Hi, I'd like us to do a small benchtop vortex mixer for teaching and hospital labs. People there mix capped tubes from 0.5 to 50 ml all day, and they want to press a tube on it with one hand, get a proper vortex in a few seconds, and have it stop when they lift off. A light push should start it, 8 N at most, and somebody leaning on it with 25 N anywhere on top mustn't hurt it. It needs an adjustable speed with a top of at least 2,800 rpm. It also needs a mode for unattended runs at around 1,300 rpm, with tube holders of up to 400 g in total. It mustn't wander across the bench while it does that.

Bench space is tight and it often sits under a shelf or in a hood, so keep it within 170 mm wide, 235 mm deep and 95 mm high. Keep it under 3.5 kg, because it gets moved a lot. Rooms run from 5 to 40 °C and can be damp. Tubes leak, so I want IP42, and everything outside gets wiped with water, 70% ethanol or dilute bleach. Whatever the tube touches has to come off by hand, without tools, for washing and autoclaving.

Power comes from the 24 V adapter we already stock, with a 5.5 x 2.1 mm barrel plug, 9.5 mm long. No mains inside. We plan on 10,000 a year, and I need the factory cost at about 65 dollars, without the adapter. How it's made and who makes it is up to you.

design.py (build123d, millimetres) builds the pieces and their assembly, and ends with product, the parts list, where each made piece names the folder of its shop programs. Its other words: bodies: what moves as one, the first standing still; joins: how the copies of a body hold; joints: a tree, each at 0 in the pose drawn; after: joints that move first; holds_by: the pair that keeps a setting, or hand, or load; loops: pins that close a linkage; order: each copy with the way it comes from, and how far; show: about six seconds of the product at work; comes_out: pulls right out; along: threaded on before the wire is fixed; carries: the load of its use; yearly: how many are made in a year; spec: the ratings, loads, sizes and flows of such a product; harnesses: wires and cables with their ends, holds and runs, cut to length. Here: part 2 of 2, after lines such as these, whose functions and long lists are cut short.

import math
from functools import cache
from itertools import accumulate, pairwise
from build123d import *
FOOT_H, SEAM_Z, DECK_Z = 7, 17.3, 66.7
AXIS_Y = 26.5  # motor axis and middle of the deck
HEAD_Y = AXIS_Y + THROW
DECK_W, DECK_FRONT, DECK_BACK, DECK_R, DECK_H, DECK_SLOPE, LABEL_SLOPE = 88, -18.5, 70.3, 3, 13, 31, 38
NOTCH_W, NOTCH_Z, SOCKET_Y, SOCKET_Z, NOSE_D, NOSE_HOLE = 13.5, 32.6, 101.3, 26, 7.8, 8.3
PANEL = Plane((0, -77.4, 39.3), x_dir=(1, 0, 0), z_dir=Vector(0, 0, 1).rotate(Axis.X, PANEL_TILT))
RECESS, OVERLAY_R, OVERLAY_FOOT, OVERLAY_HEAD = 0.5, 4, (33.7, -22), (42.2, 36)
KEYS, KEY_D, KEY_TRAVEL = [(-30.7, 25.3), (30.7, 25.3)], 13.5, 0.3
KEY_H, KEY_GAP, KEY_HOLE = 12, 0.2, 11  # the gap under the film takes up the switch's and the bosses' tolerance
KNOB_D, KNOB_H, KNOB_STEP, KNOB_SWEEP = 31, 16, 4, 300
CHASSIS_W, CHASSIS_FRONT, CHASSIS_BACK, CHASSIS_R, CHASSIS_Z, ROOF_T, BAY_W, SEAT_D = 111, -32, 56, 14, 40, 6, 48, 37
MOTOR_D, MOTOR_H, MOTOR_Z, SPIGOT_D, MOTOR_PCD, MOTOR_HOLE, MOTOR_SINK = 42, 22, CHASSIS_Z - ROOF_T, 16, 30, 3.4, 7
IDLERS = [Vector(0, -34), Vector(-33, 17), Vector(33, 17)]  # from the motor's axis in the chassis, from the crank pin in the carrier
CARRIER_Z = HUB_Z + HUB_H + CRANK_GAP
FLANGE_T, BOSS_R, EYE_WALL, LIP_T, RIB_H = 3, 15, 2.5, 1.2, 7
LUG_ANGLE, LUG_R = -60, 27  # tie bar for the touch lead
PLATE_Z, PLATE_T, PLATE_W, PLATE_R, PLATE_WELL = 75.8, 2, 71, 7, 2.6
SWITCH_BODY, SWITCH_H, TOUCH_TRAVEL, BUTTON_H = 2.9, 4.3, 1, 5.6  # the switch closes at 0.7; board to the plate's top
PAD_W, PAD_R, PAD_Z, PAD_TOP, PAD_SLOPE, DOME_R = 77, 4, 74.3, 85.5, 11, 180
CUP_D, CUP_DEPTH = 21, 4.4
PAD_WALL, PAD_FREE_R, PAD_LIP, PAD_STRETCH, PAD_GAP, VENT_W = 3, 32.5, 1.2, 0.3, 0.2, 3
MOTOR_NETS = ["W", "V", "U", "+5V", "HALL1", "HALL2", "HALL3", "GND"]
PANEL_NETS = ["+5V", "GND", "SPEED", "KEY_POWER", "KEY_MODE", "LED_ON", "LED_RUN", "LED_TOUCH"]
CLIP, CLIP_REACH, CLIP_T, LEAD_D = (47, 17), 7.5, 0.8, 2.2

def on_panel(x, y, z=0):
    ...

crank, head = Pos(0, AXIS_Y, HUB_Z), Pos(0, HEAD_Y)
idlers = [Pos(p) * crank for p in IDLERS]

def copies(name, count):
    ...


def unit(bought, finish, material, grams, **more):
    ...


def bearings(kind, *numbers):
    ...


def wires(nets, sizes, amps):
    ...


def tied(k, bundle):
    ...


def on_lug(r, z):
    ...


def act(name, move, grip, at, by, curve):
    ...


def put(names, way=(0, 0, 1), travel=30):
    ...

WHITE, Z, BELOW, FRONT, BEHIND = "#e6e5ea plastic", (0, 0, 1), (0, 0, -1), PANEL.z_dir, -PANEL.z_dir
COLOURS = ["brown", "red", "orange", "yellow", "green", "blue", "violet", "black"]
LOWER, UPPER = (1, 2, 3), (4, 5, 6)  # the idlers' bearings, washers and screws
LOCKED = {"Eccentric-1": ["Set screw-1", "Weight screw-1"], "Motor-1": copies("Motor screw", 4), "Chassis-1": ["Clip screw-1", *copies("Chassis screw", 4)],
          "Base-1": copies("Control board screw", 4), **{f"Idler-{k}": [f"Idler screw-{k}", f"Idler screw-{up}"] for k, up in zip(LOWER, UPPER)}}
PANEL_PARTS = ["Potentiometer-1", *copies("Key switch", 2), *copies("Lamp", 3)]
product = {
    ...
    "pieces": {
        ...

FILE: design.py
        "Lamp": unit("LED 3 mm green, on a spacer", "#39443c plastic", "PC", 0.2),
        "DC socket": unit("DC barrel socket 5.5 x 2.1, 24 V 5 A, board mounted, with round nose", "black plastic", "PBT-GF30", 2),
        "Tie mount": unit("self-adhesive cable tie mount 12.5 x 12.5", "white plastic", "PA6", 0.4),
        "Lead clip": unit("nylon P-clip, 9 wide, for an M4 screw", "white plastic", "PA6", 0.3),
        **{name: {"bought": size} for size, names in {
            "BEARING 688": ["Head bearing inner", "Head bearing outer"], "BEARING 686": ["Idler bearing inner", "Idler bearing outer"],
            "ISO10642 M4x12": ["Chassis screw"], "ISO10642 M3x10": ["Motor screw"], "ISO4026 M4x6": ["Set screw"],
            "ISO4762 M4x12": ["Weight screw"], "ISO7380 M4x6": ["Idler screw"], "ISO7089 M4": ["Idler washer"],
            "ISO7380 M4x8": ["Clip screw"], "ISO7045 M3x8": ["Control board screw"], "TAPPING 2.9x9.5": ["Touch board screw", "Plate screw"],
            "TAPPING 2.2x9.5": ["Panel board screw"], "TAPPING 3.5x13": ["Case screw"]}.items() for name in names},
    },
    "bodies": {
        "frame": ["Base-1"],
        "rotor": ["Motor shaft-1", "Eccentric-1", "Set screw-1", "Counterweight-1", "Weight screw-1", "Head bearing inner-1"],
        "head": ["Carrier-1", "Head bearing outer-1", *[f"Idler bearing outer-{k}" for k in UPPER], "Touch board-1", "Touch switch-1", *copies("Touch board screw", 3),
                 "Touch button-1", "Top plate-1", *copies("Plate screw", 3)],
        **{f"idler {k}": [f"Idler-{k}", *[f"{name}-{n}" for name in ("Idler bearing inner", "Idler washer", "Idler screw") for n in (k, up)]] for k, up in zip(LOWER, UPPER)},
        "pad": ["Pad-1"],
        "touch plunger": ["Touch plunger-1"],
        "power plunger": ["Key plunger-1"],
        "mode plunger": ["Key plunger-2"],
        "knob": ["Knob-1", "Potentiometer shaft-1"],
    },
    "joins": [
        *[[foot, "Base-1", "snap"] for foot in copies("Foot", 4)],
        *[[screw, part, "glue"] for part, screws in LOCKED.items() for screw in screws],  # threadlocker
        ["Head bearing outer-1", "Carrier-1", "press"],
        *[[f"Idler bearing outer-{k}", "Carrier-1", "press"] for k in UPPER],
        *[[f"Idler bearing outer-{k}", "Chassis-1", "glue"] for k in LOWER],  # anaerobic retaining compound in the bare, degreased seat holds the head down; the shoulder takes its thrust
        ["Knob-1", "Potentiometer shaft-1", "press"],
        ["Touch switch-1", "Touch board-1", "solder"],
        ["DC socket-1", "Control board-1", "solder"],
        *[[part, "Panel board-1", "solder"] for part in PANEL_PARTS],
        # These stick by their own pressure-sensitive backing (on the housing, a grade made for PP)
        *[[mount, "Chassis-1", "glue"] for mount in copies("Tie mount", 3)],
        ["Lamp window-1", "Overlay-1", "glue"],
        ["Overlay-1", "Housing-1", "glue"],
        ["Label-1", "Housing-1", "glue"],
    ],
    "joints": [
        {"name": "motor", "type": "hinge", "on": "frame", "moves": "rotor", "at": (0, AXIS_Y, MOTOR_Z), "axis": Z},
        {"name": "crank pin", "type": "hinge", "on": "rotor", "moves": "head", "at": (0, HEAD_Y, CARRIER_Z), "axis": Z},
        *[{"name": f"idler {k}", "type": "hinge", "on": "frame", "moves": f"idler {k}", "at": place.position, "axis": Z} for k, place in zip(LOWER, idlers)],
        {"name": "pad", "type": "slide", "on": "head", "moves": "pad", "at": (0, HEAD_Y, PLATE_Z), "axis": Z, "range": [0, 10], "comes_out": True,
         "holds_by": ["Pad-1", "Top plate-1"]},  # a hand peels the lip off corner by corner
        {"name": "touch", "type": "slide", "on": "head", "moves": "touch plunger", "at": (0, HEAD_Y, PLATE_Z), "axis": BELOW, "range": [0, TOUCH_TRAVEL]},
        *[{"name": name, "type": "slide", "on": "frame", "moves": f"{name} plunger", "at": on_panel(*at), "axis": BEHIND, "range": [0, KEY_TRAVEL]} for name, at in zip(("power", "mode"), KEYS)],
        {"name": "speed", "type": "hinge", "on": "frame", "moves": "knob", "at": PANEL.origin, "axis": BEHIND, "range": [0, KNOB_SWEEP], "holds_by": ["Potentiometer shaft-1", "Potentiometer-1"]},
    ],
    "loops": [{"between": ["head", f"idler {k}"], "at": (p.X, HEAD_Y + p.Y, CARRIER_Z), "axis": Z} for k, p in zip(LOWER, IDLERS)],
    "order": [
        {"put": ["Base-1"]},
        put(copies("Foot", 4), BELOW),
        {"group": "control", "steps": [{"put": ["Control board-1"]}, put("DC socket-1")]},
        {"put": ["@control"], "path": [(0, -3.2, 0), (0, 0, 30)]},
        put(copies("Control board screw", 4)),
        {"group": "drive", "steps": [{"put": ["Chassis-1"]}, put(bearings("Idler", *LOWER)), put(["Motor-1", "Motor shaft-1"], BELOW, 45), put(copies("Motor screw", 4)),
                                     put(copies("Idler", 3)), *[put([f"Idler {name}-{k}" for k in LOWER], BELOW, 40) for name in ("washer", "screw")], put(copies("Tie mount", 3))]},
        put("@drive", Z, 45),
        put(copies("Chassis screw", 4), BELOW),
        {"group": "crank", "steps": [{"put": ["Eccentric-1"]}, put("Counterweight-1", (0, -1, 0)), put("Weight screw-1", (0, -1, 0))]},
        put("@crank"),
        put("Set screw-1", (0, 1, 0), 12),
        {"group": "carrier", "steps": [{"put": ["Carrier-1"]}, put(bearings("Head", 1) + bearings("Idler", *UPPER), BELOW)]},
        put("@carrier"),  # with all four cranks turned to the rear
        *[put([f"Idler {name}-{k}" for k in UPPER]) for name in ("washer", "screw")],
        {"group": "touch", "steps": [{"put": ["Touch board-1"]}, put(["Touch switch-1", "Touch plunger-1"])]},
        put("@touch"),
        put(copies("Touch board screw", 3)),
        put("Lead clip-1"),
        put("Clip screw-1"),
        {"group": "panel", "steps": [{"put": ["Panel board-1"]}, put([*PANEL_PARTS, "Potentiometer shaft-1", *copies("Key plunger", 2)], FRONT)]},
        {"group": "cover", "steps": [{"put": ["Housing-1"]}, put("@panel", BEHIND, 70), put(copies("Panel board screw", 4), BEHIND, 60),
                                     put("Potentiometer washer-1", FRONT), put("Potentiometer nut-1", FRONT)]},
        put("@cover", Z, 70),
        put(copies("Case screw", 4), BELOW, 50),
        put("Touch button-1"),
        put("Top plate-1"),
        put(copies("Plate screw", 3)),
        {"group": "overlay", "steps": [{"put": ["Overlay-1"]}, put("Lamp window-1", BEHIND)]},
        put("@overlay", FRONT),
        put("Label-1", Vector(0, 0, 1).rotate(Axis.X, 90 - LABEL_SLOPE), 10),
        put("Knob-1", FRONT),
        put("Pad-1"),
    ],
    "harnesses": [
        {"name": "Motor leads", "after": "Clip screw-1",
         "ends": {"board": {"board": "Control board-1", "ref": "J2"},
                  "far": {"on": "Motor-1", "by": "lead", "at": (0, AXIS_Y + MOTOR_D / 2 + 2.5, MOTOR_Z - MOTOR_H + 8), "out": (0, 1, 0), "row": (-1, 0, 0), "pitch": 1.5}},
         "runs": [["board", 50, (10, 62, 41), (4, 57, 35), "far"]],
         "wires": wires(MOTOR_NETS, [f"AWG26 {colour}" for colour in COLOURS], [0.6] * 3 + [0.02] * 5)},
        {"name": "Touch lead", "after": "Clip screw-1",
         "ends": {"board": {"board": "Control board-1", "ref": "J4"}, "far": {"board": "Touch board-1", "ref": "J1"}},
         "holds": {"mount": tied(3, LEAD_D), "clip": {"by": "Lead clip-1", "at": (*CLIP, CHASSIS_Z + CLIP_T + LEAD_D / 2), "along": (0, 1, 0)},
                   "bar": {"tie": "Carrier-1", "at": on_lug(LUG_R, CARRIER_Z + FLANGE_T + LEAD_D / 2), "along": on_lug(1, 0) - head.position}},
         # A short, sleeved half loop of fine-stranded wire takes the orbit
         "runs": [{"via": ["board", 50, (38, 62, 44), (46, 50, 45), "mount", 24, "clip", 58, (42, 1, 47), (29, -5, 52), (18, -1, 56), "bar", 28, on_lug(15, 63), "far"], "cover": "sleeve"}],
         "wires": wires(["TOUCH", "GND"], ["AWG28 white flex", "AWG28 black flex"], [0.01] * 2)},
        {"name": "Panel cable", "after": "Clip screw-1",
         "ends": {"board": {"board": "Control board-1", "ref": "J3"}, "far": {"board": "Panel board-1", "ref": "J1"}},
         "holds": {"rear": tied(1, 2.8), "front": tied(2, 2.8)},
         "runs": [["board", 60, (-24, 63, 42), (-40, 58, 45), (-47, 50, 45.5), "rear", 58, "front", 100, (-33, -34, 42), (-28, -42, 24), (-12, -42, 17), "far"]],
         "wires": wires(PANEL_NETS, [f"AWG28 {colour}" for colour in COLOURS], [0.03] * 8)},
    ],
    "show": [
        {"move": {"power": KEY_TRAVEL}, "seconds": 0.2},
        {"move": {"power": 0}, "light": True, "seconds": 0.2},
        {"move": {"speed": 220}, "seconds": 1.2},
        {"move": {"touch": TOUCH_TRAVEL}, "seconds": 0.2},  # a tube bends pad and button down on it
        {"move": {"motor": 3600}, "seconds": 3.5, "steady": True},
        {"move": {"touch": 0, "speed": 0}, "seconds": 0.8},
    ],
    "carries": [{"on": ["Pad-1"], "newtons": 30}],
    "spec": {
        "size": [154, 210, None], "grams": 3100, "volts": 24, "watts": 12, "rpm": 3200,
        "ip": 42,
        "mates": [],  # the cup takes any tube, and follows no standard
        "wetted": ["Pad-1"], "meets": ["water", "ethanol", "bleach"], "range_c": [5, 40],  # only spills and wiping wet it
        "acts": [
            act("lift", {"mate": "bench"}, "Base-1", (0, -95, FOOT_H), ["suction"], [(0, 0), (1, 50), (2, 30), (20, 30)]),  # two hands lift it by opposite recesses
            act("fit pad", {"joint": "pad", "hold": "Base-1"}, "Pad-1", (0, HEAD_Y, PAD_TOP - CUP_DEPTH), [["Pad-1", "Top plate-1"]], [(10, 0), (3.4, 0), (2, 25), (0.6, 42), (0, 59)]),
            act("plug in", {"mate": "barrel plug", "hold": "Housing-1"}, "DC socket-1", (0, SOCKET_Y, SOCKET_Z), ["contact spring of the bought socket"], [(0, 0), (4, 8), (8.5, 6), (9, 15)]),
            # The finger presses the overlay, which bends on to the plunger
            *[act("key press", {"joint": name, "hold": "Base-1"}, f"Key plunger-{k}", on_panel(*at, -RECESS - KEY_GAP), ["snap dome of the bought switch", "overlay film"],
                  [(0, 0), (0.18, 3.3), (0.25, 2.7), (KEY_TRAVEL, 5)]) for k, (name, at) in enumerate(zip(("power", "mode"), KEYS), 1)],
            act("turn speed knob", {"joint": "speed", "hold": "Base-1"}, "Knob-1", on_panel(0, 0, KNOB_H - 5), ["grease", "wiper of the bought potentiometer"],
                [(0, 0), (2, 12), (5, 9), (KNOB_SWEEP - 2, 9), (KNOB_SWEEP, 30)]),
            act("press tube on pad", {"mate": "tube 15", "hold": "Base-1"}, "Pad-1", (0, HEAD_Y, PAD_TOP - CUP_DEPTH), ["silicone diaphragm", "web of the touch button", "soft actuator of the bought switch"],
                [(0, 0), (PAD_GAP, 0.2), (1.1, 3.5), (1.4, 4), (1.7, 10)]),
            act("pull pad off", {"joint": "pad", "hold": "Housing-1"}, "Pad-1", (PAD_W / 2 - 1, HEAD_Y, PLATE_Z + 1), [["Pad-1", "Top plate-1"]], [(0, 0), (0.3, 15), (1.6, 43), (2.6, 57), (2.8, 0.3), (10, 0.3)]),
        ],
    },
}
